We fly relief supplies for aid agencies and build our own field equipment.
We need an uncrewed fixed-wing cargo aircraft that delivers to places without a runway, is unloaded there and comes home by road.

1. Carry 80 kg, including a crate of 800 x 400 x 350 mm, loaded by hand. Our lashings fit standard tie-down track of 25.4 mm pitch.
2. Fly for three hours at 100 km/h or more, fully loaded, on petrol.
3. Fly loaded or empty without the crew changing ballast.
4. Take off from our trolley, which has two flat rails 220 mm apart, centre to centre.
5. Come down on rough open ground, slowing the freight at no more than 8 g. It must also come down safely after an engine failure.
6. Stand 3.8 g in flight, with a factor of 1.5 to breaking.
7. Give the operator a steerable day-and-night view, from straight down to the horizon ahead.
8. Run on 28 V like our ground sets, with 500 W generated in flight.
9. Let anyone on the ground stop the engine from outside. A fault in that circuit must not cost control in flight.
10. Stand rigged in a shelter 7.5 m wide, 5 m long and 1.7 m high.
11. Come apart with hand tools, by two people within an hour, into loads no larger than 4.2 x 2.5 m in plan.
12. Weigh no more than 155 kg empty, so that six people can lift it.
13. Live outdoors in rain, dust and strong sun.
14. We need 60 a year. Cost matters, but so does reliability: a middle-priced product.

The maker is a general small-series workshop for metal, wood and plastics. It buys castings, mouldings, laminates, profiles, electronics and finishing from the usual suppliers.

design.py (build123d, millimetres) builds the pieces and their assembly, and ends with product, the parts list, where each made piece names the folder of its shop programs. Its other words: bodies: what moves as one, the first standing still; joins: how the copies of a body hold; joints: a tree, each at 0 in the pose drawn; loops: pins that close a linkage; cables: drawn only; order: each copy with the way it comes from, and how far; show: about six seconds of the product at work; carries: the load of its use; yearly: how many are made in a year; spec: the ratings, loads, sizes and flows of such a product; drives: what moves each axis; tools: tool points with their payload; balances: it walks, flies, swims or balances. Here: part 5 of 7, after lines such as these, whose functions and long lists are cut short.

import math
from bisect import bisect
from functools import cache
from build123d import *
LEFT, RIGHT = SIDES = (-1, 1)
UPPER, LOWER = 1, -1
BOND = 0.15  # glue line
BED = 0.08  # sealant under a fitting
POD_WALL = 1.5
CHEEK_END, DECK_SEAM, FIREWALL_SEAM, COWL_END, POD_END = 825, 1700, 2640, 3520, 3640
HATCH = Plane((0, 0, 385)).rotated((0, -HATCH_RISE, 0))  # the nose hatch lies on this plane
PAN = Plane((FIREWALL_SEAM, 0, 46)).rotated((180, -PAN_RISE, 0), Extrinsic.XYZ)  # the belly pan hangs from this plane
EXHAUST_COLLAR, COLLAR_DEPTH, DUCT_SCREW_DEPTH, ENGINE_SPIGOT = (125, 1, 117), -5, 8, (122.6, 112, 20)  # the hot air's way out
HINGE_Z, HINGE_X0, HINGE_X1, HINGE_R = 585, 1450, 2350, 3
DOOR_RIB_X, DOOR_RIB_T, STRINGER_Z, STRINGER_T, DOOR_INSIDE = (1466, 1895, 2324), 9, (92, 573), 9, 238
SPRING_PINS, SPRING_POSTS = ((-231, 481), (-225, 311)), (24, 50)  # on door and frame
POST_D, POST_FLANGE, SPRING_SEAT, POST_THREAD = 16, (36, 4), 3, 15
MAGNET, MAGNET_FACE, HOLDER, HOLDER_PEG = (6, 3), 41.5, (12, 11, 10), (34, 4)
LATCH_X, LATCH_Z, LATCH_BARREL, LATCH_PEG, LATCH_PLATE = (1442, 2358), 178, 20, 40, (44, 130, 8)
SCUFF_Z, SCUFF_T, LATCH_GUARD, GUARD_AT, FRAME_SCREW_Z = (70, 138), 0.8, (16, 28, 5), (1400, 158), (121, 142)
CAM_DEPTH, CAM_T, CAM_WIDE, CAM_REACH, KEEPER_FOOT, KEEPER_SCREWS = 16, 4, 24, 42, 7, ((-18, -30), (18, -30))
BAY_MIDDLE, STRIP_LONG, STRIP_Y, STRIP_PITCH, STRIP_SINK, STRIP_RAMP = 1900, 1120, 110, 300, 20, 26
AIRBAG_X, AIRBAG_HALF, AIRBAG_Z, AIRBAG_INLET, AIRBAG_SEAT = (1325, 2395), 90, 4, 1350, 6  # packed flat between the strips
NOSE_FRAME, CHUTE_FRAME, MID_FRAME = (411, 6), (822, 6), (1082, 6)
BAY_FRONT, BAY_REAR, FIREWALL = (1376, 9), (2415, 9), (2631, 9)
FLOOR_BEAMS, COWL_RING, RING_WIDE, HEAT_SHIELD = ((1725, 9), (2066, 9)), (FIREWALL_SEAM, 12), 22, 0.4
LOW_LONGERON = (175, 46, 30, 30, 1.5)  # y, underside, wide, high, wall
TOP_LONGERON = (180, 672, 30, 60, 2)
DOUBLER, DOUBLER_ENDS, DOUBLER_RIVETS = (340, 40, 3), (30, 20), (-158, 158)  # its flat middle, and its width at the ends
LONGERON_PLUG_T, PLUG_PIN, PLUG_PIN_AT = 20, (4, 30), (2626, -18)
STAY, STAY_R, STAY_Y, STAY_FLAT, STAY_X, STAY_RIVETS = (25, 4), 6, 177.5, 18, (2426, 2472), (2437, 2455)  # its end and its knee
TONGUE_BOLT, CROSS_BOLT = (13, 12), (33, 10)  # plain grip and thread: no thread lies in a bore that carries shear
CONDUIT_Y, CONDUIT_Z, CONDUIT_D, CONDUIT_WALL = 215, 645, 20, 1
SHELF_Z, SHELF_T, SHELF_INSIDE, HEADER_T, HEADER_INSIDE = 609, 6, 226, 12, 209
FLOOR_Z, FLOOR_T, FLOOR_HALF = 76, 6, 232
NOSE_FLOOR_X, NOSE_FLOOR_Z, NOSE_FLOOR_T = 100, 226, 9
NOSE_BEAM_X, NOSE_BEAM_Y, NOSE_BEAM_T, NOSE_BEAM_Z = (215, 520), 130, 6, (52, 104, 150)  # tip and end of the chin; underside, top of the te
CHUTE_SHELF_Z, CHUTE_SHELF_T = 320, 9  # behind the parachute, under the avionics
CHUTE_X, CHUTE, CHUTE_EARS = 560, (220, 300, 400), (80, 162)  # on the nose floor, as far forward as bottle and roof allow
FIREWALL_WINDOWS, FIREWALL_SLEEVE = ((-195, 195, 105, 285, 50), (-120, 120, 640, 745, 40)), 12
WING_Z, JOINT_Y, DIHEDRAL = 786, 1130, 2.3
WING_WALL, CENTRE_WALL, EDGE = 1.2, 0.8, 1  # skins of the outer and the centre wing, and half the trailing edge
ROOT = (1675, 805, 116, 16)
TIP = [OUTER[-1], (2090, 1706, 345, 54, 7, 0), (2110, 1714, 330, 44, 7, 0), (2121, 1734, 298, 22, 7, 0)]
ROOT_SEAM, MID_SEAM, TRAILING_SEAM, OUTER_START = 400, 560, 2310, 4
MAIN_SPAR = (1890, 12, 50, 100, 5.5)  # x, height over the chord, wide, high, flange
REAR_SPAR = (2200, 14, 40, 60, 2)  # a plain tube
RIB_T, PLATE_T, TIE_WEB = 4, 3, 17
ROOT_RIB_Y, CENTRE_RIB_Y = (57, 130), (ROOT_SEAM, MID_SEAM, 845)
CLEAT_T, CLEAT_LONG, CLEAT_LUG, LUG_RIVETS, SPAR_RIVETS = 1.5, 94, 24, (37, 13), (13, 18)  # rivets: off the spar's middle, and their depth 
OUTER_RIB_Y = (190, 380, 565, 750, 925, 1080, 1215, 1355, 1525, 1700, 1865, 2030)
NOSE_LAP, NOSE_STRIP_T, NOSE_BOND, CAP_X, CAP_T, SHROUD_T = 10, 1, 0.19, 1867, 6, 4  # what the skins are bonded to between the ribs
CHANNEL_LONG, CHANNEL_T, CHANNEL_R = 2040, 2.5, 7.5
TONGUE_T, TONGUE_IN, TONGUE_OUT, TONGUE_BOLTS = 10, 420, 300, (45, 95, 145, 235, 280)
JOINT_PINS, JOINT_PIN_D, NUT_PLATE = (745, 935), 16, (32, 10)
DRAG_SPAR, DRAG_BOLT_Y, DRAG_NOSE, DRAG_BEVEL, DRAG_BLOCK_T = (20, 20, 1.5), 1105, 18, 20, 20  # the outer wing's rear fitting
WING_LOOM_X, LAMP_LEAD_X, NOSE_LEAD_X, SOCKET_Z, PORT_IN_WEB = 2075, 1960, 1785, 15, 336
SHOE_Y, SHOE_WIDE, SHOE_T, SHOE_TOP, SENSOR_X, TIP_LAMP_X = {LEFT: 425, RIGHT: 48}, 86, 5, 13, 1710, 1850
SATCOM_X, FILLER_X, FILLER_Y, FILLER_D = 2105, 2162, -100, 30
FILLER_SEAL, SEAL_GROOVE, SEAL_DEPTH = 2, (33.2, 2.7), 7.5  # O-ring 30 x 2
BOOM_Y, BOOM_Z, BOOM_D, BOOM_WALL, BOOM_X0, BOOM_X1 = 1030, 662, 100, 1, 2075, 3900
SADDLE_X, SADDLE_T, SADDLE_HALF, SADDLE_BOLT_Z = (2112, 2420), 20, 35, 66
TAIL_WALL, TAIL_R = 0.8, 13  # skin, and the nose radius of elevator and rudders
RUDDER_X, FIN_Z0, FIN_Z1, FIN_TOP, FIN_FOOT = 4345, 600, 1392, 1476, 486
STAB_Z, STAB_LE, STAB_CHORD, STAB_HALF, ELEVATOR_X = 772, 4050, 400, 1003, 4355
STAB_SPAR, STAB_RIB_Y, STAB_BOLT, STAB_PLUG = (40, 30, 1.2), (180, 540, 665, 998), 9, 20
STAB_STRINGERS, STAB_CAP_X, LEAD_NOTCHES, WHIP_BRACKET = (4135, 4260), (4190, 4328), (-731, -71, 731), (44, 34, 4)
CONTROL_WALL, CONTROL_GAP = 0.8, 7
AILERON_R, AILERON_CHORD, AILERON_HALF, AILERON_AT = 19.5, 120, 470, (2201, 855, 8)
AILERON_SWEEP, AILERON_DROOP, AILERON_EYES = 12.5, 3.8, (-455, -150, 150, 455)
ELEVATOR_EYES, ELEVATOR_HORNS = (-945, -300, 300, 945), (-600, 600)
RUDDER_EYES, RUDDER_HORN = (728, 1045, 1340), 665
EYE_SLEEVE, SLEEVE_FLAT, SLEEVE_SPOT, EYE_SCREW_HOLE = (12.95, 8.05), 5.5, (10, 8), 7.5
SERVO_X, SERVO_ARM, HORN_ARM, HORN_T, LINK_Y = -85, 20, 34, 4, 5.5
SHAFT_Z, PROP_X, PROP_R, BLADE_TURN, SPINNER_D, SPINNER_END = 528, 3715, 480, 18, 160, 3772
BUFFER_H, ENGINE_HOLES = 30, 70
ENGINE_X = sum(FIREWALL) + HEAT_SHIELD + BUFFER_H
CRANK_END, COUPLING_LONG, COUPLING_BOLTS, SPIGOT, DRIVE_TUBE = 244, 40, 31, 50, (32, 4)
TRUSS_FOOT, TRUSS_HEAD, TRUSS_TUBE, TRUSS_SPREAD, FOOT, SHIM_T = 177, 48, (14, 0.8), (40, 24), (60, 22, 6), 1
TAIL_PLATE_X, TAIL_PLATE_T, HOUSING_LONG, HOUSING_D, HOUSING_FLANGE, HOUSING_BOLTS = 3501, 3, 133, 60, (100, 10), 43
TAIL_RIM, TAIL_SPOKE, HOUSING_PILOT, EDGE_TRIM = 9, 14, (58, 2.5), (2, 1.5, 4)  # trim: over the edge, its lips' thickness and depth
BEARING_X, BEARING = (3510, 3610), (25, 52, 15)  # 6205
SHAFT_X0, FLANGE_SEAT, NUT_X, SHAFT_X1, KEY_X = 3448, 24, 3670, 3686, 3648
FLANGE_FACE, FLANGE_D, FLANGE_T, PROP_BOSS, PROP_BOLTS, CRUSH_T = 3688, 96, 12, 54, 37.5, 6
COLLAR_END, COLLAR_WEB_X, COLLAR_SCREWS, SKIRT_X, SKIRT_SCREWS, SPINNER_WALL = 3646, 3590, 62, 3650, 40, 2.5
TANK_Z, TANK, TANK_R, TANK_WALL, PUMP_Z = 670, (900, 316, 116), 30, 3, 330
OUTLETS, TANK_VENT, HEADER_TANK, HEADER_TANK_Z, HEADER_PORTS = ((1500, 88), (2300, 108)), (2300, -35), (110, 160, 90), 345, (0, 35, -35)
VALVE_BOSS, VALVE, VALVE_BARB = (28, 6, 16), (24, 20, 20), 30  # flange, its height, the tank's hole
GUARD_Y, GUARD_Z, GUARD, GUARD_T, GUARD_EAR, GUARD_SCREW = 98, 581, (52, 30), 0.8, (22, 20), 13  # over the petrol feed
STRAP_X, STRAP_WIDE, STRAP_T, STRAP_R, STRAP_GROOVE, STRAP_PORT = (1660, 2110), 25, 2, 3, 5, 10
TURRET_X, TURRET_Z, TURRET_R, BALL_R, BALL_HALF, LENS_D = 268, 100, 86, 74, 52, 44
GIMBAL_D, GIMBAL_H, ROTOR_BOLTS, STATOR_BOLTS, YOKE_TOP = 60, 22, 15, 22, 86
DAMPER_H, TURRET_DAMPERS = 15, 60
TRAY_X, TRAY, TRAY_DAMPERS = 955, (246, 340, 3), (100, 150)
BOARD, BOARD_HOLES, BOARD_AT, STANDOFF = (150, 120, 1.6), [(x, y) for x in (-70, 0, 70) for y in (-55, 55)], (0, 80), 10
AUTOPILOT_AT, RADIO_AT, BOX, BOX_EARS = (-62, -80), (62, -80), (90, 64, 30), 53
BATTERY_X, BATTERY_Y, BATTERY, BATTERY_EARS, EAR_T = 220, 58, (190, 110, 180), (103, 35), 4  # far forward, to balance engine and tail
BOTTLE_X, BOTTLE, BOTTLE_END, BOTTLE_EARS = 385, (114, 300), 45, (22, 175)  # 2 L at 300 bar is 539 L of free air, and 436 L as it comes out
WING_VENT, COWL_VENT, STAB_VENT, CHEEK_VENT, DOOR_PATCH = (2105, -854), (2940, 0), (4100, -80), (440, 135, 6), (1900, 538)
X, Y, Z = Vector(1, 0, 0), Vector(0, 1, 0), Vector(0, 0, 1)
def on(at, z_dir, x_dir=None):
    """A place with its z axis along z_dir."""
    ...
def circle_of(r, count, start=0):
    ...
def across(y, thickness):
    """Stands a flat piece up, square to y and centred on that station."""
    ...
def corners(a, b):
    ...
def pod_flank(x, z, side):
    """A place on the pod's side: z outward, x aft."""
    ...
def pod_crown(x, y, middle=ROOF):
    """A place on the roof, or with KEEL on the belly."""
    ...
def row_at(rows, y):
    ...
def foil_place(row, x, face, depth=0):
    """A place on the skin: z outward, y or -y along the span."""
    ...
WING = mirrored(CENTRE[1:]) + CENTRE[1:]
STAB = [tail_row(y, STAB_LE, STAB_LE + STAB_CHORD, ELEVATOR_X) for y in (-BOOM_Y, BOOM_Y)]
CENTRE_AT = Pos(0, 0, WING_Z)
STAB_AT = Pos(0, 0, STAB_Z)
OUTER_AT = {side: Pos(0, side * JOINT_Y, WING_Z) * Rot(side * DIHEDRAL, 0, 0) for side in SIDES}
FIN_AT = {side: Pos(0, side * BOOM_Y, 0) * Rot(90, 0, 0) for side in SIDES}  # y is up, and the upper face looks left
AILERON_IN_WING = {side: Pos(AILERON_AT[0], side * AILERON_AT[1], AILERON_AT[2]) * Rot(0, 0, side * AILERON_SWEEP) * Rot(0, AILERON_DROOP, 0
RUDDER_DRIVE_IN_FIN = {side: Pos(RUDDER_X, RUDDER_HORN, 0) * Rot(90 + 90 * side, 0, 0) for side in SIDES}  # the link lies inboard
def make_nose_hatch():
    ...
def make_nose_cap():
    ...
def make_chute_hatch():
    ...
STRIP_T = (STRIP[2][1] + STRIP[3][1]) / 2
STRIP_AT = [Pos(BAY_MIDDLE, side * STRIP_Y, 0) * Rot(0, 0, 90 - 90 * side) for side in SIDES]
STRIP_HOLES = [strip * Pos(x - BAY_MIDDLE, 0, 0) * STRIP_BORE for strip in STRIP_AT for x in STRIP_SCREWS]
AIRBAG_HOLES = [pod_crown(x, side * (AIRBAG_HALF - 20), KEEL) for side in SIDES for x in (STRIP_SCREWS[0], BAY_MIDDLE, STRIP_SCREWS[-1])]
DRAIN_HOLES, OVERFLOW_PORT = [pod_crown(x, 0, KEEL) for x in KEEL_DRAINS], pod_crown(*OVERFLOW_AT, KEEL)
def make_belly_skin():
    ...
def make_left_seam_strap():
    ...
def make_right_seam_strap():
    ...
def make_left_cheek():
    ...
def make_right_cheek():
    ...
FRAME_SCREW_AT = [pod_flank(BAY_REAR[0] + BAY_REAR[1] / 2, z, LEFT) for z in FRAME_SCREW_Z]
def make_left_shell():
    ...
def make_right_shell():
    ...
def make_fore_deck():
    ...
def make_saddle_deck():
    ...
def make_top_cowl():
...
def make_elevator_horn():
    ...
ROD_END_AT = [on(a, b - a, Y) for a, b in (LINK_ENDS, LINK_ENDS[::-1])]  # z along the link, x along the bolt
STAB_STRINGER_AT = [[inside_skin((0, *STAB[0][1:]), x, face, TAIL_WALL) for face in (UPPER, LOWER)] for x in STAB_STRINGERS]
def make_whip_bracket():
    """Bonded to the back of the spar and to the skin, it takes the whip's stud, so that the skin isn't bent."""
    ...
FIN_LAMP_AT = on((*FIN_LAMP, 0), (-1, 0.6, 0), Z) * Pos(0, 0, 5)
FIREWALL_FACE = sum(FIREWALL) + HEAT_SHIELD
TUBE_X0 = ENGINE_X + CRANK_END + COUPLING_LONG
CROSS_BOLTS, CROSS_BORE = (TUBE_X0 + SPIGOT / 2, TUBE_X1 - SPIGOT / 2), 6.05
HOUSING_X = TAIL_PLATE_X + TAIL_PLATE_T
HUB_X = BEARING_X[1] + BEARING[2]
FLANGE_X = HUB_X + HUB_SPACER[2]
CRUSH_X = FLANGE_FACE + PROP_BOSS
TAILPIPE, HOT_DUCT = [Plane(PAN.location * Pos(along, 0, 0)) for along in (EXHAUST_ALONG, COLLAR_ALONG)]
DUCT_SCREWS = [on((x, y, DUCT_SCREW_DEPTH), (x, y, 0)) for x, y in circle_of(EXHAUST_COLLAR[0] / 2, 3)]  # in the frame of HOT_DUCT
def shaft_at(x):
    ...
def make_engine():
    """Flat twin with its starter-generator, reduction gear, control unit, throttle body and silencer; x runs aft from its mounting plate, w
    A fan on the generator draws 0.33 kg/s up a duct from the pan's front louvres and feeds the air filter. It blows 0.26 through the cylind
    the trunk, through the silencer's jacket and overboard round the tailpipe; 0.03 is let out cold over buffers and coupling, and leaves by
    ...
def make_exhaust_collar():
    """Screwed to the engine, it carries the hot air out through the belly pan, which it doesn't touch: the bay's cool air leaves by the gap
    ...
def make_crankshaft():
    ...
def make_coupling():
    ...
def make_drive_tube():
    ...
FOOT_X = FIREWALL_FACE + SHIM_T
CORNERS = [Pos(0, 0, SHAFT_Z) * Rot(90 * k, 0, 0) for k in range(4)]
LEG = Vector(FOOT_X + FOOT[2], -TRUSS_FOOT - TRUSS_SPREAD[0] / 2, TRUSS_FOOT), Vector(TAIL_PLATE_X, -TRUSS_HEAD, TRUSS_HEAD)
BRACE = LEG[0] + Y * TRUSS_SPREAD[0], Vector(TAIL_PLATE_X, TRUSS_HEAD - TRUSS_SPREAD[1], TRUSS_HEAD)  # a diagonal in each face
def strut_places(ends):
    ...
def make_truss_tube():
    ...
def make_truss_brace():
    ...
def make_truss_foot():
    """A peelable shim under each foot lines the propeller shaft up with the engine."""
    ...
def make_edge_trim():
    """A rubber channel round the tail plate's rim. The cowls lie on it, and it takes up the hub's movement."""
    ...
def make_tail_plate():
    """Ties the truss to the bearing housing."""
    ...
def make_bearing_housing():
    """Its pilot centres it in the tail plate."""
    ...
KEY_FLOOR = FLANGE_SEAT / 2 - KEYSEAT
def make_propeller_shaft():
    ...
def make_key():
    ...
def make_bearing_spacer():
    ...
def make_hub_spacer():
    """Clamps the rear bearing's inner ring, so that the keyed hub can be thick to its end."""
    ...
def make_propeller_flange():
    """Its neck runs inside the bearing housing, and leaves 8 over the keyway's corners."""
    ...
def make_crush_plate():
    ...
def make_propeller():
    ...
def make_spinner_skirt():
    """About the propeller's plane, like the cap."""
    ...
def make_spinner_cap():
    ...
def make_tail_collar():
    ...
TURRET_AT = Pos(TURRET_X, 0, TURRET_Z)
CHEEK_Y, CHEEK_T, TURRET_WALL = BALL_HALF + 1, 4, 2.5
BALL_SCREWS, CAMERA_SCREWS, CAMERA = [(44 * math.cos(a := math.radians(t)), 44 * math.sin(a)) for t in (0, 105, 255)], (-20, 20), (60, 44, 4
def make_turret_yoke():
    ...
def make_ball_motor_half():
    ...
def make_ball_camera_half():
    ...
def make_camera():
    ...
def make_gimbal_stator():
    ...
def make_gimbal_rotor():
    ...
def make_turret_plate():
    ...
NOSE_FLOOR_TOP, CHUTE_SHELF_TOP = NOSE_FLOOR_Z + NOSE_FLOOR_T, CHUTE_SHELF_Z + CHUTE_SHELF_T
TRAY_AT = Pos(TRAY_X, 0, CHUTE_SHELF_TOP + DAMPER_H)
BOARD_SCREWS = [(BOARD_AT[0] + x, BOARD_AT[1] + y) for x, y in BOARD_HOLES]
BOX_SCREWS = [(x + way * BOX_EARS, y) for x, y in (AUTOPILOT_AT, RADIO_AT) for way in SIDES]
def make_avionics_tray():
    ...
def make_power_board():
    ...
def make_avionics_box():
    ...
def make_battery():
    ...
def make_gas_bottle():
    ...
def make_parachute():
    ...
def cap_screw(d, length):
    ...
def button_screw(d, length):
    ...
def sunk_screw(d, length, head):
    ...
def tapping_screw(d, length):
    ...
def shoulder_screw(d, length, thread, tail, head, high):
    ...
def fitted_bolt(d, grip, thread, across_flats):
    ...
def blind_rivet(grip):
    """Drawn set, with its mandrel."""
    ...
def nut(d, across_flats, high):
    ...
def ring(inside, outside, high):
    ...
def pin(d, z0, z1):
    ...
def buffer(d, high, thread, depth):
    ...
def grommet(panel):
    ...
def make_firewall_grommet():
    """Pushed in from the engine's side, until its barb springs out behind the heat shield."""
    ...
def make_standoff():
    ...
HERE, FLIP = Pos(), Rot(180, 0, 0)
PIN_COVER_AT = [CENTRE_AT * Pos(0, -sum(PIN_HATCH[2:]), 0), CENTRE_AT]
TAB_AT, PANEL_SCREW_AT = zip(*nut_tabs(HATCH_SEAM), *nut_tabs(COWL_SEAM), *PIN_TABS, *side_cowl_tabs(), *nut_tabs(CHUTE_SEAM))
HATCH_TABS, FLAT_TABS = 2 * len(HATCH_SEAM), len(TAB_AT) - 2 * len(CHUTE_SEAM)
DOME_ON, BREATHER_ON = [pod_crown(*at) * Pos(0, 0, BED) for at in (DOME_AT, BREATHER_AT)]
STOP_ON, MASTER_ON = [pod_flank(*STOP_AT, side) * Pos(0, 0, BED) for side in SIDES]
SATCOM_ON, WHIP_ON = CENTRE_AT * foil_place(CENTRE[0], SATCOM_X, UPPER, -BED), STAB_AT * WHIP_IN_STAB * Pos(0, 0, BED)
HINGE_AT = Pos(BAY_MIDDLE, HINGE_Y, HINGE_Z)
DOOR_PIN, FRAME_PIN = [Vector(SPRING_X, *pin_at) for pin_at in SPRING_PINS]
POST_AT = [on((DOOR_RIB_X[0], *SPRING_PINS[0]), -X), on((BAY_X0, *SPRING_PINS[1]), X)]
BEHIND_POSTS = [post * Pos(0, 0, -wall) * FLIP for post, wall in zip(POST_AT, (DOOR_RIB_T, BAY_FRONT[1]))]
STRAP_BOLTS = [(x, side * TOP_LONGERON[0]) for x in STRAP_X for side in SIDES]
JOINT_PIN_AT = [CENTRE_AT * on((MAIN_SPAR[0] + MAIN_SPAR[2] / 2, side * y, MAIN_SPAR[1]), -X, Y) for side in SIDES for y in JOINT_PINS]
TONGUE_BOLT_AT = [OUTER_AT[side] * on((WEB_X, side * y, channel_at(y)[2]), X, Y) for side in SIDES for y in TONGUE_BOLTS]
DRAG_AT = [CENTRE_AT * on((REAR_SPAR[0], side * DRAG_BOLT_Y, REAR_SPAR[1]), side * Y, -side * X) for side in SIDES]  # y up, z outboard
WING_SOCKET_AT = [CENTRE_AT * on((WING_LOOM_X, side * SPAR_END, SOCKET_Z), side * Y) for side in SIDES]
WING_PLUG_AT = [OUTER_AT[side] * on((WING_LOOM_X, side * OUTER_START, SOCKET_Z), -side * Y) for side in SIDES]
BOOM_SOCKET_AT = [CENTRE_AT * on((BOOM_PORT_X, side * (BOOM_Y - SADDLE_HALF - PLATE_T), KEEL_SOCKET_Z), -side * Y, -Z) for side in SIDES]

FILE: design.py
SPAR_AT = [OUTER_AT[side] * OUTER_SPAR_IN_WING[side] for side in SIDES]
CAP_AT = [OUTER_AT[side] * on((CAP_X + (1 - side) * CAP_T / 2, 0, 0), side * X, side * Y) for side in SIDES]
SENSOR_AT = [OUTER_AT[side] * Pos(SENSOR_X, side * SHOE_Y[side], SENSOR_Z[side]) for side in SIDES]
TIP_LAMP_AT = {side: OUTER_AT[side] * on((TIP_LAMP_X, side * TIP[-1][0], TIP[-1][4]), side * Y) for side in SIDES}
AILERON_ON = [OUTER_AT[side] * AILERON_IN_WING[side] for side in SIDES]
ELEVATOR_ON = STAB_AT * Pos(ELEVATOR_X, 0, 0)
RUDDER_ON = [FIN_AT[side] * Pos(RUDDER_X, 0, 0) for side in SIDES]
DRIVE_AT = [*AILERON_ON, *(ELEVATOR_ON * Pos(0, y, 0) for y in ELEVATOR_HORNS), *(FIN_AT[side] * RUDDER_DRIVE_IN_FIN[side] for side in SIDES)]
EYE_AT = [hinge * Pos(0, y, 0) for hinges, eyes in ((AILERON_ON, AILERON_EYES), ([ELEVATOR_ON], ELEVATOR_EYES), (RUDDER_ON, RUDDER_EYES)) for hinge in hinges for y in eyes]
EYE_SIDES = [eye * (FLIP if k >= len(EYE_AT) - len(RUDDER_EYES) else HERE) for k, eye in enumerate(EYE_AT)]  # the screw lies on the -z side
EYE_SCREW_AT = [eye * on((COVE_X, 0, -SLEEVE_FLAT), -Z) for eye in EYE_SIDES]
LINK_AT = [drive * end for drive in DRIVE_AT for end in ROD_END_AT]
AILERON_FLANK = Rot(0, math.degrees(math.asin((AILERON_R - CONTROL_WALL) / AILERON_CHORD)), 0) * Pos(72, 0, AILERON_R + 0.1)
VENT_AT = [hinge * Pos(0, side * 95, 0) * AILERON_FLANK for hinge, side in zip(AILERON_ON, SIDES)]
VENT_AT += [place * Pos(0, 0, BED) * Rot(0, 0, 90) for place in (CENTRE_AT * foil_place(row_at(WING, WING_VENT[1]), WING_VENT[0], UPPER), pod_crown(*COWL_VENT),
                                                                    STAB_AT * foil_place(row_at(STAB, STAB_VENT[1]), STAB_VENT[0], LOWER))]
PAN_MOTOR_AT, TILT_MOTOR_AT = TURRET_AT * on((0, 0, YOKE_TOP + GIMBAL_H), -Z, X), TURRET_AT * on((0, CHEEK_Y, 0), -Y, X)
TURRET_BEARING_AT = TURRET_AT * on((0, -BALL_HALF, 0), Y)
PLATE_AT = [hole * Pos(0, 0, -POD_WALL - seat) * FLIP for places, seat in ((STRIP_HOLES, BOND + 0.05), (AIRBAG_HOLES, BOND)) for hole in places]
HEADER_TANK_AT = on((sum(BAY_REAR), 0, HEADER_TANK_Z), X, Y)
VENT_OUTLET_AT, VALVE_AT = Pos(*TANK_VENT, TANK_TOP) * FLIP, [Pos(*at, TANK_TOP - TANK[2] - VALVE_BOSS[1]) for at in OUTLETS]
SCUPPER_AT = Pos(FILLER_X, FILLER_Y, SCUPPER_Z)
FLANGES = [longeron_at(TOP_LONGERON, side) * Pos(MAIN_SPAR[0], 0, 0) * face * Pos(0, 0, TOP_LONGERON[3] / 2 + BOND) for face in (HERE, FLIP) for side in SIDES]  # where the doublers lie
PLUG_AT = [longeron_at(TOP_LONGERON, side) * on((FIREWALL_SEAM - LONGERON_PLUG_T, 0, 0), X, Y) for side in SIDES]
STAY_RIVET_AT = [[place * on(at, -Vector(way)) for place, side in zip(STAY_AT, SIDES) for at, way, _ in stay_holes(side) if way[0] == face] for face in (LOWER, UPPER)]
CLEAT_AT = [CENTRE_AT * Pos(MAIN_SPAR[0], y, MAIN_SPAR[1]) * face * Pos(0, 0, MAIN_SPAR[3] / 2 + BOND) for y in PAIR_Y for face in (HERE, FLIP)]
LUG_RIVET_AT = [CENTRE_AT * on((MAIN_SPAR[0] + x, y + way * (SADDLE_HALF + PLATE_T), MAIN_SPAR[1] + z), way * Y) for y in PAIR_Y for way in SIDES for x, z in LUG_SPOTS]
CENTRE_CAP_AT = [[CENTRE_AT * on((x - side * RIB_T / 2, 0, 0), side * X, side * Y) for side in SIDES] for x, _ in CENTRE_CAPS]
STAB_CAP_AT = [[STAB_AT * face * on((x - RIB_T / 2, 0, 0), X, Y) for face in (HERE, FLIP)] for x in STAB_CAP_X]
STRINGER_AT = {"Long stringer": [CENTRE_AT * place for place in LONG_STRINGER_AT],
               "Side stringer": [CENTRE_AT * Pos(0, side * (BAY_END - STRINGER_LONG["side"] / 2), 0) * place for side in SIDES for place in SIDE_STRINGER_AT],
               "Nose stringer": [CENTRE_AT * Pos(0, side * (BAY_END - STRINGER_LONG["nose"] / 2), 0) * NOSE_STRINGER_AT for side in SIDES],
               "Stab stringer": [STAB_AT * place for place in STAB_STRINGER_AT[0]],
               "Middle stringer": [STAB_AT * place for place in STAB_STRINGER_AT[1]],
               "End stringer": [STAB_AT * Pos(0, side * sum(STAB_RIB_Y[2:]) / 2, 0) * place for side in SIDES for place in STAB_STRINGER_AT[1]]}
TRAY_TOP = TRAY_AT * Pos(0, 0, TRAY[2])


def spun(x):
    """On the propeller's shaft line, turned with the blades."""
    return shaft_at(x) * Rot(0, 0, BLADE_TURN)


def copies(piece, places):
    return [place * piece for place in places]


def round_about(place, r, count, start=0):
    return [place * Pos(x, y, 0) for x, y in circle_of(r, count, start)]


def seated(spots, z, way=Z):
    """Screws or nuts at one height, with their heads up or down."""
    return [on((x, y, z), way) for x, y in spots]


def under(place, depth):
    return place * Pos(0, 0, -depth) * FLIP


if __name__ == "__main__":
    assembly = Compound(children=[
        HATCH.location * make_nose_cap(),  # Nose cap-1
        HATCH.location * make_nose_hatch(),  # Nose hatch-1
        HATCH.location * make_chute_hatch(),  # Chute hatch-1
        HERE * make_belly_skin(),  # Belly skin-1
        HERE * make_left_seam_strap(),  # Left seam strap-1
        HERE * make_right_seam_strap(),  # Right seam strap-1
        HERE * make_left_cheek(),  # Left cheek-1
        HERE * make_right_cheek(),  # Right cheek-1
        HERE * make_left_shell(),  # Left shell-1
        HERE * make_right_shell(),  # Right shell-1
        HERE * make_fore_deck(),  # Fore deck-1
        HERE * make_saddle_deck(),  # Saddle deck-1
        HERE * make_top_cowl(),  # Top cowl-1
        HERE * make_left_cowl(),  # Left cowl-1
        HERE * make_right_cowl(),  # Right cowl-1
        PAN.location * make_belly_pan(),  # Belly pan-1
        HERE * make_inlet_grille(),  # Inlet grille-1
        *copies(make_nut_tab(), TAB_AT[:FLAT_TABS]),  # Nut tab
        *copies(make_bent_tab(), TAB_AT[FLAT_TABS:]),  # Bent tab
        *copies(button_screw(4, 8), PANEL_SCREW_AT[HATCH_TABS:FLAT_TABS]),  # Panel screw
        *copies(button_screw(4, 8), PANEL_SCREW_AT[:HATCH_TABS] + PANEL_SCREW_AT[FLAT_TABS:]),  # Shear screw
        frame_at(NOSE_FRAME) * make_nose_frame(),  # Nose frame-1
        *copies(make_nose_beam(), [across(side * (NOSE_BEAM_Y + NOSE_BEAM_T / 2), NOSE_BEAM_T) for side in SIDES]),  # Nose beam
        frame_at(CHUTE_FRAME) * make_chute_frame(),  # Chute frame-1
        frame_at(MID_FRAME) * make_mid_frame(),  # Mid frame-1
        frame_at(BAY_FRONT) * make_bay_front_frame(),  # Bay front frame-1
        frame_at(BAY_REAR) * make_bay_rear_frame(),  # Bay rear frame-1
        *copies(make_floor_beam(), map(frame_at, FLOOR_BEAMS)),  # Floor beam
        frame_at(FIREWALL) * make_firewall(),  # Firewall-1
        frame_at(COWL_RING) * make_cowl_ring(),  # Cowl ring-1
        frame_at(COWL_RING) * make_heat_shield(),  # Heat shield-1
        frame_at(FIREWALL) * make_lower_blanket(),  # Lower blanket-1
        frame_at(FIREWALL) * make_upper_blanket(),  # Upper blanket-1
        *copies(make_firewall_grommet(), [on((COWL_RING[0] - 0.3, y, z), X) for y, z in FIREWALL_PORTS + CONDUIT_ENDS]),  # Firewall grommet
        *copies(make_low_longeron(), [longeron_at(LOW_LONGERON, side) for side in SIDES]),  # Low longeron
        *copies(make_top_longeron(), [longeron_at(TOP_LONGERON, side) for side in SIDES]),  # Top longeron
        *copies(make_upper_doubler(), FLANGES[:2]),  # Upper doubler
        *copies(make_lower_doubler(), FLANGES[2:]),  # Lower doubler
        *copies(blind_rivet(DOUBLER_RISE + TOP_LONGERON[4]), [flange * Pos(x, 0, DOUBLER[2]) for flange in FLANGES for x in DOUBLER_RIVETS]),  # Doubler rivet
        PLUG_AT[0] * make_left_plug(),  # Left plug-1
        PLUG_AT[1] * make_right_plug(),  # Right plug-1
        *copies(pin(PLUG_PIN[0], 0, PLUG_PIN[1]), [longeron_at(TOP_LONGERON, side) * on((PLUG_PIN_AT[0], -PLUG_PIN[1] / 2, PLUG_PIN_AT[1]), Y) for side in SIDES]),  # Plug pin
        STAY_AT[0] * make_left_stay(),  # Left stay-1
        STAY_AT[1] * make_right_stay(),  # Right stay-1
        *copies(blind_rivet(STAY[1] + BOND + LOW_LONGERON[4]), STAY_RIVET_AT[0]),  # Low stay rivet
        *copies(blind_rivet(STAY[1] + BOND + TOP_LONGERON[4]), STAY_RIVET_AT[1]),  # Top stay rivet
        *copies(make_conduit(), [on((MID_FRAME[0], side * CONDUIT_Y, CONDUIT_Z), X) for side in SIDES]),  # Conduit
        *copies(make_shelf(), [Pos(0, 0, SHELF_Z + SHELF_T) * FLIP, Pos(0, 0, SHELF_Z)]),  # Shelf
        Pos(0, 0, HEADER_Z) * make_door_header(),  # Door header-1
        Pos(0, 0, FLOOR_Z) * make_cargo_floor(),  # Cargo floor-1
        Pos(0, 0, NOSE_FLOOR_Z) * make_nose_floor(),  # Nose floor-1
        Pos(0, 0, CHUTE_SHELF_Z) * make_chute_shelf(),  # Chute shelf-1
        *copies(make_cargo_track(), [Pos(BAY_MIDDLE, side * LOW_LONGERON[0], FLOOR_Z + FLOOR_T) for side in SIDES]),  # Cargo track

        *copies(sunk_screw(6, 20, 13.44), seated(TRACK_SCREWS, FLOOR_Z + FLOOR_T + 4)),  # Track screw
        *copies(nut(6, 10, 7), seated(TRACK_SCREWS, FLOOR_Z - LOW_LONGERON[4], -Z)),  # Track nut
        *copies(make_belly_strip(), STRIP_AT),  # Belly strip
        *copies(sunk_screw(4, 25, 8.96), [hole * Pos(0, 0, STRIP_T - (STRIP_SINK - 8.96) / 2) for hole in STRIP_HOLES]),  # Strip screw
        *copies(make_belly_plate(), PLATE_AT),  # Belly plate
        HERE * make_airbag(),  # Airbag-1
        *copies(button_screw(4, 12), [hole * Pos(0, 0, AIRBAG_SEAT) for hole in AIRBAG_HOLES]),  # Airbag screw

        HERE * make_door_skin(),  # Door skin-1
        HERE * make_scuff_strip(),  # Scuff strip-1
        pod_flank(*DOOR_PATCH, LEFT) * Pos(0, 0, BED) * make_door_patch(),  # Door patch-1
        pod_flank(*GUARD_AT, LEFT) * Pos(0, 0, BED) * make_latch_guard(),  # Latch guard-1
        *copies(tapping_screw(2.9, 9.5), [place * Pos(0, 0, 0.02) for place in FRAME_SCREW_AT]),  # Frame screw
        HERE * make_door_jamb(),  # Door jamb-1
        HERE * make_door_seal(),  # Door seal-1
        *copies(make_door_rib(), [frame_at([x]) for x in DOOR_RIB_X]),  # Door rib
        Pos(0, 0, STRINGER_Z[0]) * make_sill_stringer(),  # Sill stringer-1
        Pos(0, 0, STRINGER_Z[1]) * make_hinge_stringer(),  # Hinge stringer-1
        HINGE_AT * make_hinge_fixed_leaf(),  # Hinge fixed leaf-1
        HINGE_AT * make_hinge_door_leaf(),  # Hinge door leaf-1
        *copies(sunk_screw(4, 12, 8), seated(DOOR_LEAF_SCREWS, HINGE_Z - 0.1) + seated(FIXED_LEAF_SCREWS, HINGE_Z + 0.1, -Z)),  # Hinge screw
        *copies(make_latch_housing(), LATCH_AT),  # Latch housing
        *copies(make_latch_handle(), LATCH_AT),  # Latch handle
        *copies(nut(LATCH_BARREL, 30, 10), [under(latch, 2 * BED + POD_WALL + 0.04) for latch in LATCH_AT]),  # Latch nut
        *copies(make_latch_cam(), [under(keeper, CAM_DEPTH) for keeper in KEEPER_AT]),  # Latch cam
        *copies(ring(5.3, 10, 1), [under(latch, CAM_DEPTH + CAM_T) for latch in LATCH_AT]),  # Cam washer
        *copies(cap_screw(5, 10), [under(latch, CAM_DEPTH + CAM_T + 1) for latch in LATCH_AT]),  # Cam screw
        *copies(make_latch_keeper(), KEEPER_AT),  # Latch keeper
        *copies(tapping_screw(3.5, 16), sum(KEEPER_SCREW_AT, [])),  # Keeper screw
        POST_AT[0] * make_door_post(),  # Door post-1
        POST_AT[1] * make_frame_post(),  # Frame post-1
        *copies(ring(5.3, 20, 1.2), BEHIND_POSTS),  # Post washer
        *copies(cap_screw(5, 20), [place * Pos(0, 0, 1.2) for place in BEHIND_POSTS]),  # Post screw
        *copies(shoulder_screw(6, 10, 5, 9.5, 10, 4.5), [post * Pos(0, 0, long - SPRING_SEAT) for post, long in zip(POST_AT, SPRING_POSTS)]),  # Spring pin
        on(DOOR_PIN, X, FRAME_PIN - DOOR_PIN) * make_gas_spring_tube(),  # Gas spring tube-1
        on(FRAME_PIN, X, DOOR_PIN - FRAME_PIN) * make_gas_spring_rod(),  # Gas spring rod-1
        *copies(make_door_switch(), SWITCH_AT),  # Door switch
        *copies(make_magnet_holder(), KEEPER_AT),  # Magnet holder
        *copies(pin(MAGNET[0], 0, MAGNET[1]), [keeper * MAGNET_AT for keeper in KEEPER_AT]),  # Door magnet

        Pos(BAY_MIDDLE, 0, TANK_Z) * make_tank(),  # Tank-1
        *copies(make_tank_sling(), [on((x, 0, SLING_Z), Z, Y) for x in STRAP_X]),  # Tank sling
        *copies(make_tank_strap(), [on((x, 0, TANK_TOP - STRAP_GROOVE), Z, Y) for x in STRAP_X]),  # Tank strap
        *copies(cap_screw(5, 16), seated(STRAP_BOLTS, STRAP_SEAT - TOP_LONGERON[4], -Z)),  # Strap screw
        *copies(nut(5, 8, 6.2), seated(STRAP_BOLTS, STRAP_SEAT + 2 * STRAP_T)),  # Strap nut
        Pos(FILLER_X, FILLER_Y, TANK_TOP) * make_filler_boss(),  # Filler boss-1
        Pos(FILLER_X, FILLER_Y, TANK_TOP) * make_filler_neck(),  # Filler neck-1
        Pos(FILLER_X, FILLER_Y, FILLER_TOP) * make_filler_cap(),  # Filler cap-1
        SCUPPER_AT * make_filler_ring(),  # Filler ring-1
        SCUPPER_AT * Pos(0, 0, -SEAL_DEPTH) * make_filler_seal(),  # Filler seal-1
        OVERFLOW_PORT * Pos(0, 0, -1 - POD_WALL / 2) * grommet(2),  # Overflow grommet-1
        VENT_OUTLET_AT * make_tank_outlet(),  # Tank outlet-1
        *copies(make_valve_boss(), [valve * Pos(0, 0, VALVE_BOSS[1]) for valve in VALVE_AT]),  # Valve boss
        *copies(make_tank_valve(), VALVE_AT),  # Tank valve
        Pos(BAY_MIDDLE, GUARD_Y, GUARD_Z) * make_fuel_guard(),  # Fuel guard-1
        *copies(tapping_screw(3.5, 9.5), [on((BAY_MIDDLE + way * (GUARD_HALF - GUARD_T), y, z), -way * X) for way in SIDES for y, z in GUARD_SCREWS]),  # Guard screw
        HEADER_TANK_AT * make_header_tank(),  # Header tank-1
        *copies(tapping_screw(3.5, 13), [HEADER_TANK_AT * Pos(*ear, EAR_T) for ear in HEADER_EARS]),  # Header screw
        on((FIREWALL[0], 0, PUMP_Z), -X, -Y) * make_fuel_pump(),  # Fuel pump-1
        *copies(tapping_screw(3.5, 13), [on((FIREWALL[0] - EAR_T, y, z), -X) for y, z in PUMP_SCREWS]),  # Pump screw

        *copies(buffer(40, BUFFER_H, 8, 10), [on((FIREWALL_FACE, y, z), X) for y, z in ENGINE_BOLTS]),  # Engine buffer
        *copies(ring(8.4, FIREWALL_SLEEVE, FIREWALL[1]), [on((FIREWALL[0], y, z), X) for y, z in ENGINE_BOLTS + LOW_FEET]),  # Firewall sleeve
        *copies(ring(8.4, 24, 2), [on((FIREWALL[0], y, z), -X) for y, z in ENGINE_BOLTS]),  # Firewall washer
        *copies(cap_screw(8, 20), [on((FIREWALL[0] - 2, y, z), -X) for y, z in ENGINE_BOLTS]),  # Buffer screw
        *copies(cap_screw(8, 25), [on((FOOT_X + FOOT[2], y, z), X) for y, z in TOP_FEET]),  # Truss screw
        *copies(cap_screw(8, 35), [on((FOOT_X + FOOT[2], y, z), X) for y, z in LOW_FEET]),  # Stay bolt
        *copies(ring(8.4, 16, 1.6), [on((FIREWALL[0] - STAY[1], y, z), -X) for y, z in LOW_FEET]),  # Stay washer
        *copies(nut(8, 13, 9.2), [on((FIREWALL[0] - STAY[1] - 1.6, y, z), -X) for y, z in LOW_FEET]),  # Stay nut
        Pos(ENGINE_X, 0, SHAFT_Z) * make_engine(),  # Engine-1
        spun(ENGINE_X) * make_crankshaft(),  # Crankshaft-1
        HOT_DUCT.location * Pos(0, 0, COLLAR_DEPTH) * make_exhaust_collar(),  # Exhaust collar-1
        *copies(cap_screw(4, 6), [HOT_DUCT.location * screw for screw in DUCT_SCREWS]),  # Duct screw
        *copies(cap_screw(8, 16), [on((ENGINE_X + 8, y, z), X) for y, z in ENGINE_BOLTS]),  # Engine screw
        spun(ENGINE_X + CRANK_END) * make_coupling(),  # Coupling-1
        *copies(cap_screw(6, 50), round_about(spun(TUBE_X0), COUPLING_BOLTS, 4, 45)),  # Coupling screw
        spun(TUBE_X0) * make_drive_tube(),  # Drive tube-1
        *copies(fitted_bolt(6, *CROSS_BOLT, 10), [spun(x) * on((0, DRIVE_TUBE[0] / 2, 0), Y) for x in CROSS_BOLTS]),  # Cross bolt
        *copies(ring(6.4, 12, 1.6), [spun(x) * on((0, -DRIVE_TUBE[0] / 2, 0), -Y) for x in CROSS_BOLTS]),  # Cross washer
        *copies(nut(6, 10, 7), [spun(x) * on((0, -DRIVE_TUBE[0] / 2 - 1.6, 0), -Y) for x in CROSS_BOLTS]),  # Cross nut
        *copies(ring(8.4, FOOT[1], SHIM_T), [on((FIREWALL_FACE, y, z), X) for y, z in TOP_FEET + LOW_FEET]),  # Truss shim
        *copies(make_truss_foot(), [corner * on((FOOT_X, -TRUSS_FOOT, TRUSS_FOOT), X, Y) for corner in CORNERS]),  # Truss foot
        *copies(make_truss_tube(), strut_places(LEG)),  # Truss tube
        *copies(make_truss_brace(), strut_places(BRACE)),  # Truss brace
        shaft_at(TAIL_PLATE_X) * make_tail_plate(),  # Tail plate-1
        shaft_at(TAIL_PLATE_X) * make_edge_trim(),  # Edge trim-1
        shaft_at(HOUSING_X - HOUSING_PILOT[1]) * make_bearing_housing(),  # Bearing housing-1
        *copies(cap_screw(6, 12), [screw * FLIP for screw in round_about(shaft_at(TAIL_PLATE_X), HOUSING_BOLTS, 4)]),  # Housing screw
        spun(SHAFT_X0) * make_propeller_shaft(),  # Propeller shaft-1
        *copies(ring(BEARING[0], 33.6, BEARING[2]), map(spun, BEARING_X)),  # Shaft bearing inner ring
        *copies(ring(33.7, *BEARING[1:]), map(shaft_at, BEARING_X)),  # Shaft bearing outer ring
        spun(BEARING_X[0] + BEARING[2]) * make_bearing_spacer(),  # Bearing spacer-1
        spun(KEY_X) * on((KEY_FLOOR, 0, 0), X, Z) * make_key(),  # Key-1
        spun(HUB_X) * make_hub_spacer(),  # Hub spacer-1
        spun(FLANGE_X) * make_propeller_flange(),  # Propeller flange-1
        spun(NUT_X) * nut(20, 30, 10),  # Shaft nut-1
        spun(PROP_X) * make_propeller(),  # Propeller-1
        spun(CRUSH_X) * make_crush_plate(),  # Crush plate-1
        *copies(cap_screw(8, 70), round_about(spun(CRUSH_X + CRUSH_T), PROP_BOLTS, 6)),  # Propeller screw
        spun(PROP_X) * make_spinner_skirt(),  # Spinner skirt-1
        *copies(cap_screw(4, 12), [screw * FLIP for screw in round_about(spun(FLANGE_FACE - FLANGE_T - 3), SKIRT_SCREWS, 3, 30)]),  # Skirt screw
        spun(PROP_X) * make_spinner_cap(),  # Spinner cap-1
        spun(CRUSH_X + CRUSH_T + 4.4) * ring(6.4, 12, 1.6),  # Spinner washer-1
        spun(CRUSH_X + CRUSH_T + 6) * cap_screw(6, 12),  # Spinner screw-1
        HERE * make_tail_collar(),  # Tail collar-1
        *copies(cap_screw(3, 10), round_about(shaft_at(HOUSING_X + 6), COLLAR_SCREWS, 4)),  # Collar screw

        *copies(buffer(15, DAMPER_H, 4, 4), seated(TURRET_SCREWS, NOSE_FLOOR_Z - DAMPER_H) + seated(TRAY_SCREWS, CHUTE_SHELF_TOP)),  # Damper
        *copies(sunk_screw(4, 12, 8.96), seated(TURRET_SCREWS, NOSE_FLOOR_TOP - 0.5)),  # Turret screw
        *copies(cap_screw(4, 6), seated(TURRET_SCREWS, NOSE_FLOOR_Z - DAMPER_H - 3, -Z)),  # Turret plate screw
        TURRET_AT * Pos(0, 0, YOKE_TOP + GIMBAL_H) * make_turret_plate(),  # Turret plate-1
        *copies(make_gimbal_stator(), (PAN_MOTOR_AT, TILT_MOTOR_AT)),  # Gimbal stator
        *copies(make_gimbal_rotor(), (PAN_MOTOR_AT, TILT_MOTOR_AT)),  # Gimbal rotor
        *copies(cap_screw(3, 8), round_about(under(PAN_MOTOR_AT, 3), STATOR_BOLTS, 4, 45) + round_about(under(TILT_MOTOR_AT, CHEEK_T), STATOR_BOLTS, 4, 45)),  # Stator screw
        *copies(cap_screw(3, 10), round_about(PAN_MOTOR_AT * Pos(0, 0, GIMBAL_H + 6), ROTOR_BOLTS, 4, 45)),  # Yoke screw
        *copies(cap_screw(3, 8), round_about(TILT_MOTOR_AT * Pos(0, 0, GIMBAL_H + 3), ROTOR_BOLTS, 4, 45)),  # Rotor screw
        TURRET_AT * make_turret_yoke(),  # Turret yoke-1
        TURRET_AT * make_ball_motor_half(),  # Ball motor half-1
        TURRET_AT * make_ball_camera_half(),  # Ball camera half-1
        TURRET_AT * make_camera(),  # Camera-1
        *copies(cap_screw(3, 8), [TURRET_AT * on((x, -CAMERA[1] / 2 - 4, 0), -Y) for x in CAMERA_SCREWS]),  # Camera screw
        *copies(tapping_screw(2.9, 9.5), [TURRET_AT * on((x, -3, z), -Y) for x, z in BALL_SCREWS]),  # Ball screw
        TURRET_BEARING_AT * ring(8, 10.6, 5),  # Tilt bearing inner ring-1
        TURRET_BEARING_AT * ring(10.7, 16, 5),  # Tilt bearing outer ring-1
        TURRET_BEARING_AT * Pos(0, 0, -30) * pin(8, 0, 35),  # Tilt axle-1

        TRAY_AT * make_avionics_tray(),  # Avionics tray-1
        *copies(cap_screw(4, 12), seated(TRAY_SCREWS, CHUTE_SHELF_Z, -Z)),  # Damper screw
        *copies(cap_screw(4, 6), [TRAY_TOP * Pos(x, y, 0) for x, y in corners(*TRAY_DAMPERS)]),  # Tray screw
        *copies(make_standoff(), [TRAY_TOP * Pos(x, y, 0) for x, y in BOARD_SCREWS]),  # Standoff
        TRAY_TOP * Pos(*BOARD_AT, STANDOFF) * make_power_board(),  # Power board-1
        *copies(cap_screw(3, 6), [TRAY_TOP * Pos(x, y, STANDOFF + BOARD[2]) for x, y in BOARD_SCREWS]),  # Board screw
        TRAY_TOP * Pos(*AUTOPILOT_AT, 0) * make_avionics_box(),  # Autopilot-1
        TRAY_TOP * Pos(*RADIO_AT, 0) * make_avionics_box(),  # Radio-1
        *copies(cap_screw(3, 8), [TRAY_TOP * Pos(x, y, EAR_T) for x, y in BOX_SCREWS]),  # Avionics screw
        *copies(make_battery(), [Pos(BATTERY_X, side * BATTERY_Y, NOSE_FLOOR_TOP) for side in SIDES]),  # Battery
        *copies(tapping_screw(3.5, 13), seated(BATTERY_SCREWS, NOSE_FLOOR_TOP + EAR_T)),  # Battery screw
        Pos(BOTTLE_X, 0, NOSE_FLOOR_TOP) * make_gas_bottle(),  # Gas bottle-1
        *copies(tapping_screw(3.5, 13), seated(BOTTLE_SCREWS, NOSE_FLOOR_TOP + EAR_T)),  # Bottle screw
        Pos(CHUTE_X, 0, NOSE_FLOOR_TOP) * make_parachute(),  # Parachute-1
        *copies(tapping_screw(3.5, 13), seated(CHUTE_SCREWS, NOSE_FLOOR_TOP + EAR_T)),  # Parachute screw
        DOME_ON * make_gnss_dome(),  # Navigation aerial-1
        SATCOM_ON * make_satcom_aerial(),  # Satellite aerial-1
        *copies(nut(12, 18, 6), [under(DOME_ON, BED + POD_WALL + 0.06), under(SATCOM_ON, BED + CENTRE_WALL + 0.04)]),  # Aerial nut
        WHIP_ON * make_whip_aerial(),  # Whip aerial-1
        STAB_AT * make_whip_bracket(),  # Whip bracket-1
        under(WHIP_ON, BED + TAIL_WALL + WHIP_BRACKET[2]) * nut(8, 13, 4),  # Whip nut-1
        BREATHER_ON * make_breather(),  # Breather-1
        under(BREATHER_ON, BED + POD_WALL + 0.03) * nut(6, 10, 3.2),  # Breather nut-1
        STOP_ON * make_stop_button(),  # Stop button-1
        MASTER_ON * make_stop_button(),  # Master switch-1
        *copies(nut(19, 22, 3), [under(button, BED + POD_WALL + 0.2) for button in (STOP_ON, MASTER_ON)]),  # Button nut

        CENTRE_AT * make_root_skin(),  # Root skin-1
        *copies(make_inner_skin(), [CENTRE_AT * Pos(0, -ROOT_SEAM - MID_SEAM, 0), CENTRE_AT]),  # Inner skin
        *copies(make_mid_skin(), [CENTRE_AT * Pos(0, -MID_SEAM - SPAR_END - BOND, 0), CENTRE_AT]),  # Mid skin
        CENTRE_AT * make_trailing_skin(),  # Trailing skin-1
        CENTRE_AT * make_centre_lower_skin(),  # Centre lower skin-1
        *copies(make_pin_cover(), PIN_COVER_AT),  # Pin cover
        CENTRE_AT * Pos(MAIN_SPAR[0], 0, MAIN_SPAR[1]) * make_main_spar(),  # Main spar-1
        CENTRE_AT * Pos(REAR_SPAR[0], 0, REAR_SPAR[1]) * make_rear_spar(),  # Rear spar-1
        *copies(make_main_sleeve_nut(), seated(WING_BOLTS[:2], spar_floor(MAIN_SPAR) + MAIN_SPAR[4])),  # Main sleeve nut

        *copies(make_rear_sleeve_nut(), seated(WING_BOLTS[2:], spar_floor(REAR_SPAR) + REAR_SPAR[4])),  # Rear sleeve nut
        *copies(make_main_bush(), seated(WING_BOLTS[:2], TOP_LONGERON[1] + TOP_LONGERON[4])),  # Main bush
        *copies(make_rear_bush(), seated(WING_BOLTS[2:], TOP_LONGERON[1] + TOP_LONGERON[4])),  # Rear bush
        *copies(ring(10.5, 20, 2), seated(WING_BOLTS[:2], TOP_LONGERON[1] - DOUBLER_RISE, -Z) + seated(WING_BOLTS[2:], TOP_LONGERON[1], -Z)),  # Wing washer
        *copies(cap_screw(10, 110), seated(WING_BOLTS[:2], TOP_LONGERON[1] - DOUBLER_RISE - 2, -Z)),  # Main wing bolt
        *copies(cap_screw(10, 120), seated(WING_BOLTS[2:], TOP_LONGERON[1] - 2, -Z)),  # Rear wing bolt
        *copies(make_root_rib(), [CENTRE_AT * across(side * y, PLATE_T) for side in SIDES for y in ROOT_RIB_Y]),  # Root rib
        *copies(make_centre_rib(), [CENTRE_AT * across(side * y, RIB_T) for side in SIDES for y in CENTRE_RIB_Y]),  # Centre rib
        *copies(make_boom_rib(), [CENTRE_AT * across(y, PLATE_T) for y in BOOM_RIB_Y]),  # Boom rib
        *copies(make_boom_web(), [CENTRE_AT * Pos(0, side * BOOM_Y, BOOM_WEB_Z) for side in SIDES]),  # Boom web
        *copies(make_rib_cleat(), CLEAT_AT),  # Rib cleat
        *copies(blind_rivet(PLATE_T + BOND + CLEAT_T), LUG_RIVET_AT),  # Rib rivet
        *copies(blind_rivet(CLEAT_T + BOND + MAIN_SPAR[4]), [cleat * Pos(x, y, CLEAT_T) for cleat in CLEAT_AT for x, y in CLEAT_ROW]),  # Spar rivet
        *copies(make_long_stringer(), STRINGER_AT["Long stringer"]),  # Long stringer
        *copies(make_side_stringer(), STRINGER_AT["Side stringer"]),  # Side stringer
        *copies(make_nose_stringer(), STRINGER_AT["Nose stringer"]),  # Nose stringer
        CENTRE_AT * WING_STRAP_AT * make_wing_strap(),  # Wing strap-1
        *copies(make_centre_cap(1), CENTRE_CAP_AT[0]),  # Main upper cap
        *copies(make_centre_cap(2), CENTRE_CAP_AT[1]),  # Main lower cap
        *copies(make_centre_cap(3), CENTRE_CAP_AT[2]),  # Rear upper cap
        *copies(make_centre_cap(4), CENTRE_CAP_AT[3]),  # Rear lower cap
        CENTRE_AT * on((TRAILING_WEB_X, 0, 0), X, Y) * make_trailing_web(),  # Trailing web-1
        *copies(make_centre_nose_strip(), [CENTRE_AT * Pos(ROOT[0], y, 0) for y in (-sum(CENTRE_STRIP), 0)]),  # Centre nose strip
        *copies(make_drag_block(), [place * Pos(0, 0, -DRAG_BLOCK_T / 2) for place in DRAG_AT]),  # Drag block
        *copies(cap_screw(6, 55), [place * on((0, -REAR_SPAR[3] / 2, 0), -Y) for place in DRAG_AT]),  # Drag bolt
        *copies(make_end_rib(), [CENTRE_AT * across(side * (SPAR_END - PLATE_T / 2), PLATE_T) for side in SIDES]),  # End rib
        *copies(make_nut_plate(), [place * FLIP for place in JOINT_PIN_AT]),  # Nut plate
        *copies(shoulder_screw(JOINT_PIN_D, MAIN_SPAR[2], 12, 18, 24, 10), JOINT_PIN_AT),  # Joint pin
        *copies(make_wing_socket(), WING_SOCKET_AT),  # Wing socket
        *copies(make_loom_socket(), BOOM_SOCKET_AT),  # Loom socket
        *copies(nut(16, 19, 3), [under(socket, PLATE_T) for socket in WING_SOCKET_AT + BOOM_SOCKET_AT + WING_PLUG_AT]),  # Socket nut
        *copies(make_wing_plug(), WING_PLUG_AT),  # Wing plug
        *copies(make_angled_plug(), BOOM_SOCKET_AT),  # Tail plug

        OUTER_AT[LEFT] * make_left_upper_skin(),  # Left upper skin-1
        OUTER_AT[LEFT] * make_left_lower_skin(),  # Left lower skin-1
        OUTER_AT[RIGHT] * make_right_upper_skin(),  # Right upper skin-1
        OUTER_AT[RIGHT] * make_right_lower_skin(),  # Right lower skin-1
        OUTER_AT[LEFT] * NOSE_LINE[LEFT].location * make_left_nose_strip(),  # Left nose strip-1
        OUTER_AT[RIGHT] * NOSE_LINE[RIGHT].location * make_right_nose_strip(),  # Right nose strip-1
        *copies(make_outer_spar(), SPAR_AT),  # Outer spar
        *copies(make_spar_cover(), [spar * COVER_IN_SPAR for spar in SPAR_AT]),  # Spar cover
        *copies(make_upper_spar_cap(), CAP_AT),  # Upper spar cap
        *copies(make_lower_spar_cap(), CAP_AT),  # Lower spar cap
        *copies(grommet(3), [spar * Pos(PORT_IN_WEB, 0, -0.25) for spar in SPAR_AT]),  # Spar grommet
        *copies(grommet(1), [spar * COVER_IN_SPAR * Pos(PORT_IN_WEB, 0, -0.1) for spar in SPAR_AT]),  # Cover grommet
        *copies(make_tongue(), [on((MAIN_SPAR[0] - side * TONGUE_T / 2, side * JOINT_Y, WING_Z), side * X, side * Y) for side in SIDES]),  # Tongue
        *copies(make_tongue_spacer(), [CENTRE_AT * on((MAIN_SPAR[0] + way * TONGUE_T / 2, side * y, MAIN_SPAR[1]), way * X) for side in SIDES for way in SIDES for y in JOINT_PINS]),  # Tongue spacer
        *copies(fitted_bolt(8, *TONGUE_BOLT, 13), [bolt * Pos(0, 0, TONGUE_T) for bolt in TONGUE_BOLT_AT]),  # Tongue bolt
        *copies(ring(8.4, 16, 1.6), [under(bolt, CHANNEL_T) for bolt in TONGUE_BOLT_AT]),  # Tongue washer
        *copies(nut(8, 13, 9.2), [under(bolt, CHANNEL_T + 1.6) for bolt in TONGUE_BOLT_AT]),  # Tongue nut
        *copies(make_outer_root_rib(), [OUTER_AT[side] * across(side * (OUTER_START + PLATE_T / 2), PLATE_T) for side in SIDES]),  # Outer root rib
        *copies(make_outer_rib(1), [OUTER_AT[side] * across(side * OUTER_RIB_Y[0], RIB_T) for side in SIDES]),  # Outer rib A
        *copies(make_outer_rib(2), [OUTER_AT[side] * across(side * OUTER_RIB_Y[1], RIB_T) for side in SIDES]),  # Outer rib B
        *copies(make_outer_rib(3), [OUTER_AT[side] * across(side * OUTER_RIB_Y[2], RIB_T) for side in SIDES]),  # Outer rib C
        *copies(make_outer_rib(4), [OUTER_AT[side] * across(side * OUTER_RIB_Y[3], RIB_T) for side in SIDES]),  # Outer rib D
        *copies(make_outer_rib(5), [OUTER_AT[side] * across(side * OUTER_RIB_Y[4], RIB_T) for side in SIDES]),  # Outer rib E
        *copies(make_outer_rib(6), [OUTER_AT[side] * across(side * OUTER_RIB_Y[5], RIB_T) for side in SIDES]),  # Outer rib F
        *copies(make_outer_rib(7), [OUTER_AT[side] * across(side * OUTER_RIB_Y[6], RIB_T) for side in SIDES]),  # Outer rib G
        *copies(make_outer_rib(8), [OUTER_AT[side] * across(side * OUTER_RIB_Y[7], RIB_T) for side in SIDES]),  # Outer rib H
        *copies(make_outer_rib(9), [OUTER_AT[side] * across(side * OUTER_RIB_Y[8], RIB_T) for side in SIDES]),  # Outer rib I
        *copies(make_outer_rib(10), [OUTER_AT[side] * across(side * OUTER_RIB_Y[9], RIB_T) for side in SIDES]),  # Outer rib J
        *copies(make_outer_rib(11), [OUTER_AT[side] * across(side * OUTER_RIB_Y[10], RIB_T) for side in SIDES]),  # Outer rib K
        *copies(make_outer_rib(12), [OUTER_AT[side] * across(side * OUTER_RIB_Y[11], RIB_T) for side in SIDES]),  # Outer rib L
        *copies(make_drag_spar(), [place * Pos(0, 0, -DRAG_NOSE) for place in DRAG_AT]),  # Drag spar
        *copies(make_drag_panel(), [CENTRE_AT * Pos(0, side * (JOINT_Y + sum(DRAG_PANEL) / 2), DRAG_PANEL_Z) for side in SIDES]),  # Drag panel
        OUTER_AT[LEFT] * make_left_tip_cap(),  # Left tip cap-1
        OUTER_AT[RIGHT] * make_right_tip_cap(),  # Right tip cap-1
        OUTER_AT[LEFT] * make_left_shoe(),  # Left shoe-1
        OUTER_AT[RIGHT] * make_right_shoe(),  # Right shoe-1
        *copies(make_air_sensor(), SENSOR_AT),  # Air sensor
        OUTER_AT[RIGHT] * PROBE_IN_WING * make_air_probe(),  # Air probe-1
        *copies(make_lamp(), [*(FIN_AT[side] * FIN_LAMP_AT for side in SIDES), TIP_LAMP_AT[LEFT]]),  # Red lamp
        TIP_LAMP_AT[RIGHT] * make_lamp(),  # Green lamp-1

        *copies(make_aileron_skin(), [hinge * face for hinge in AILERON_ON for face in (HERE, FLIP)]),  # Aileron skin
        *copies(make_aileron_tube(), [hinge * on((0, 2 - AILERON_HALF, 0), Y) for hinge in AILERON_ON]),  # Aileron tube
        *copies(make_aileron_rib(), [hinge * across(y, RIB_T) for hinge in AILERON_ON for y in beside(AILERON_EYES)]),  # Aileron rib
        *copies(make_aileron_horn(), [drive * across(0, HORN_T) for drive in DRIVE_AT[:2]]),  # Aileron horn
        *copies(make_aileron_cove(), [hinge * Pos(COVE_X, 0, 0) for hinge in AILERON_ON]),  # Aileron cove
        *copies(make_shroud_web(), [hinge * on((SHROUD_X + (1 - side) * SHROUD_T / 2, 0, 0), side * X, side * Y) for hinge, side in zip(AILERON_ON, SIDES)]),  # Shroud web
        *copies(make_vent_cap(), VENT_AT),  # Vent cap
        *copies(make_elevator_skin(), [ELEVATOR_ON, ELEVATOR_ON * FLIP]),  # Elevator skin
        ELEVATOR_ON * on((0, -ELEVATOR_TUBE, 0), Y) * make_elevator_tube(),  # Elevator tube-1
        *copies(make_elevator_rib(), [ELEVATOR_ON * across(y, RIB_T) for y in beside(ELEVATOR_EYES)]),  # Elevator rib
        *copies(make_elevator_horn(), [drive * across(0, HORN_T) for drive in DRIVE_AT[2:4]]),  # Elevator horn
        *copies(make_rudder_left_skin(), RUDDER_ON),  # Rudder left skin
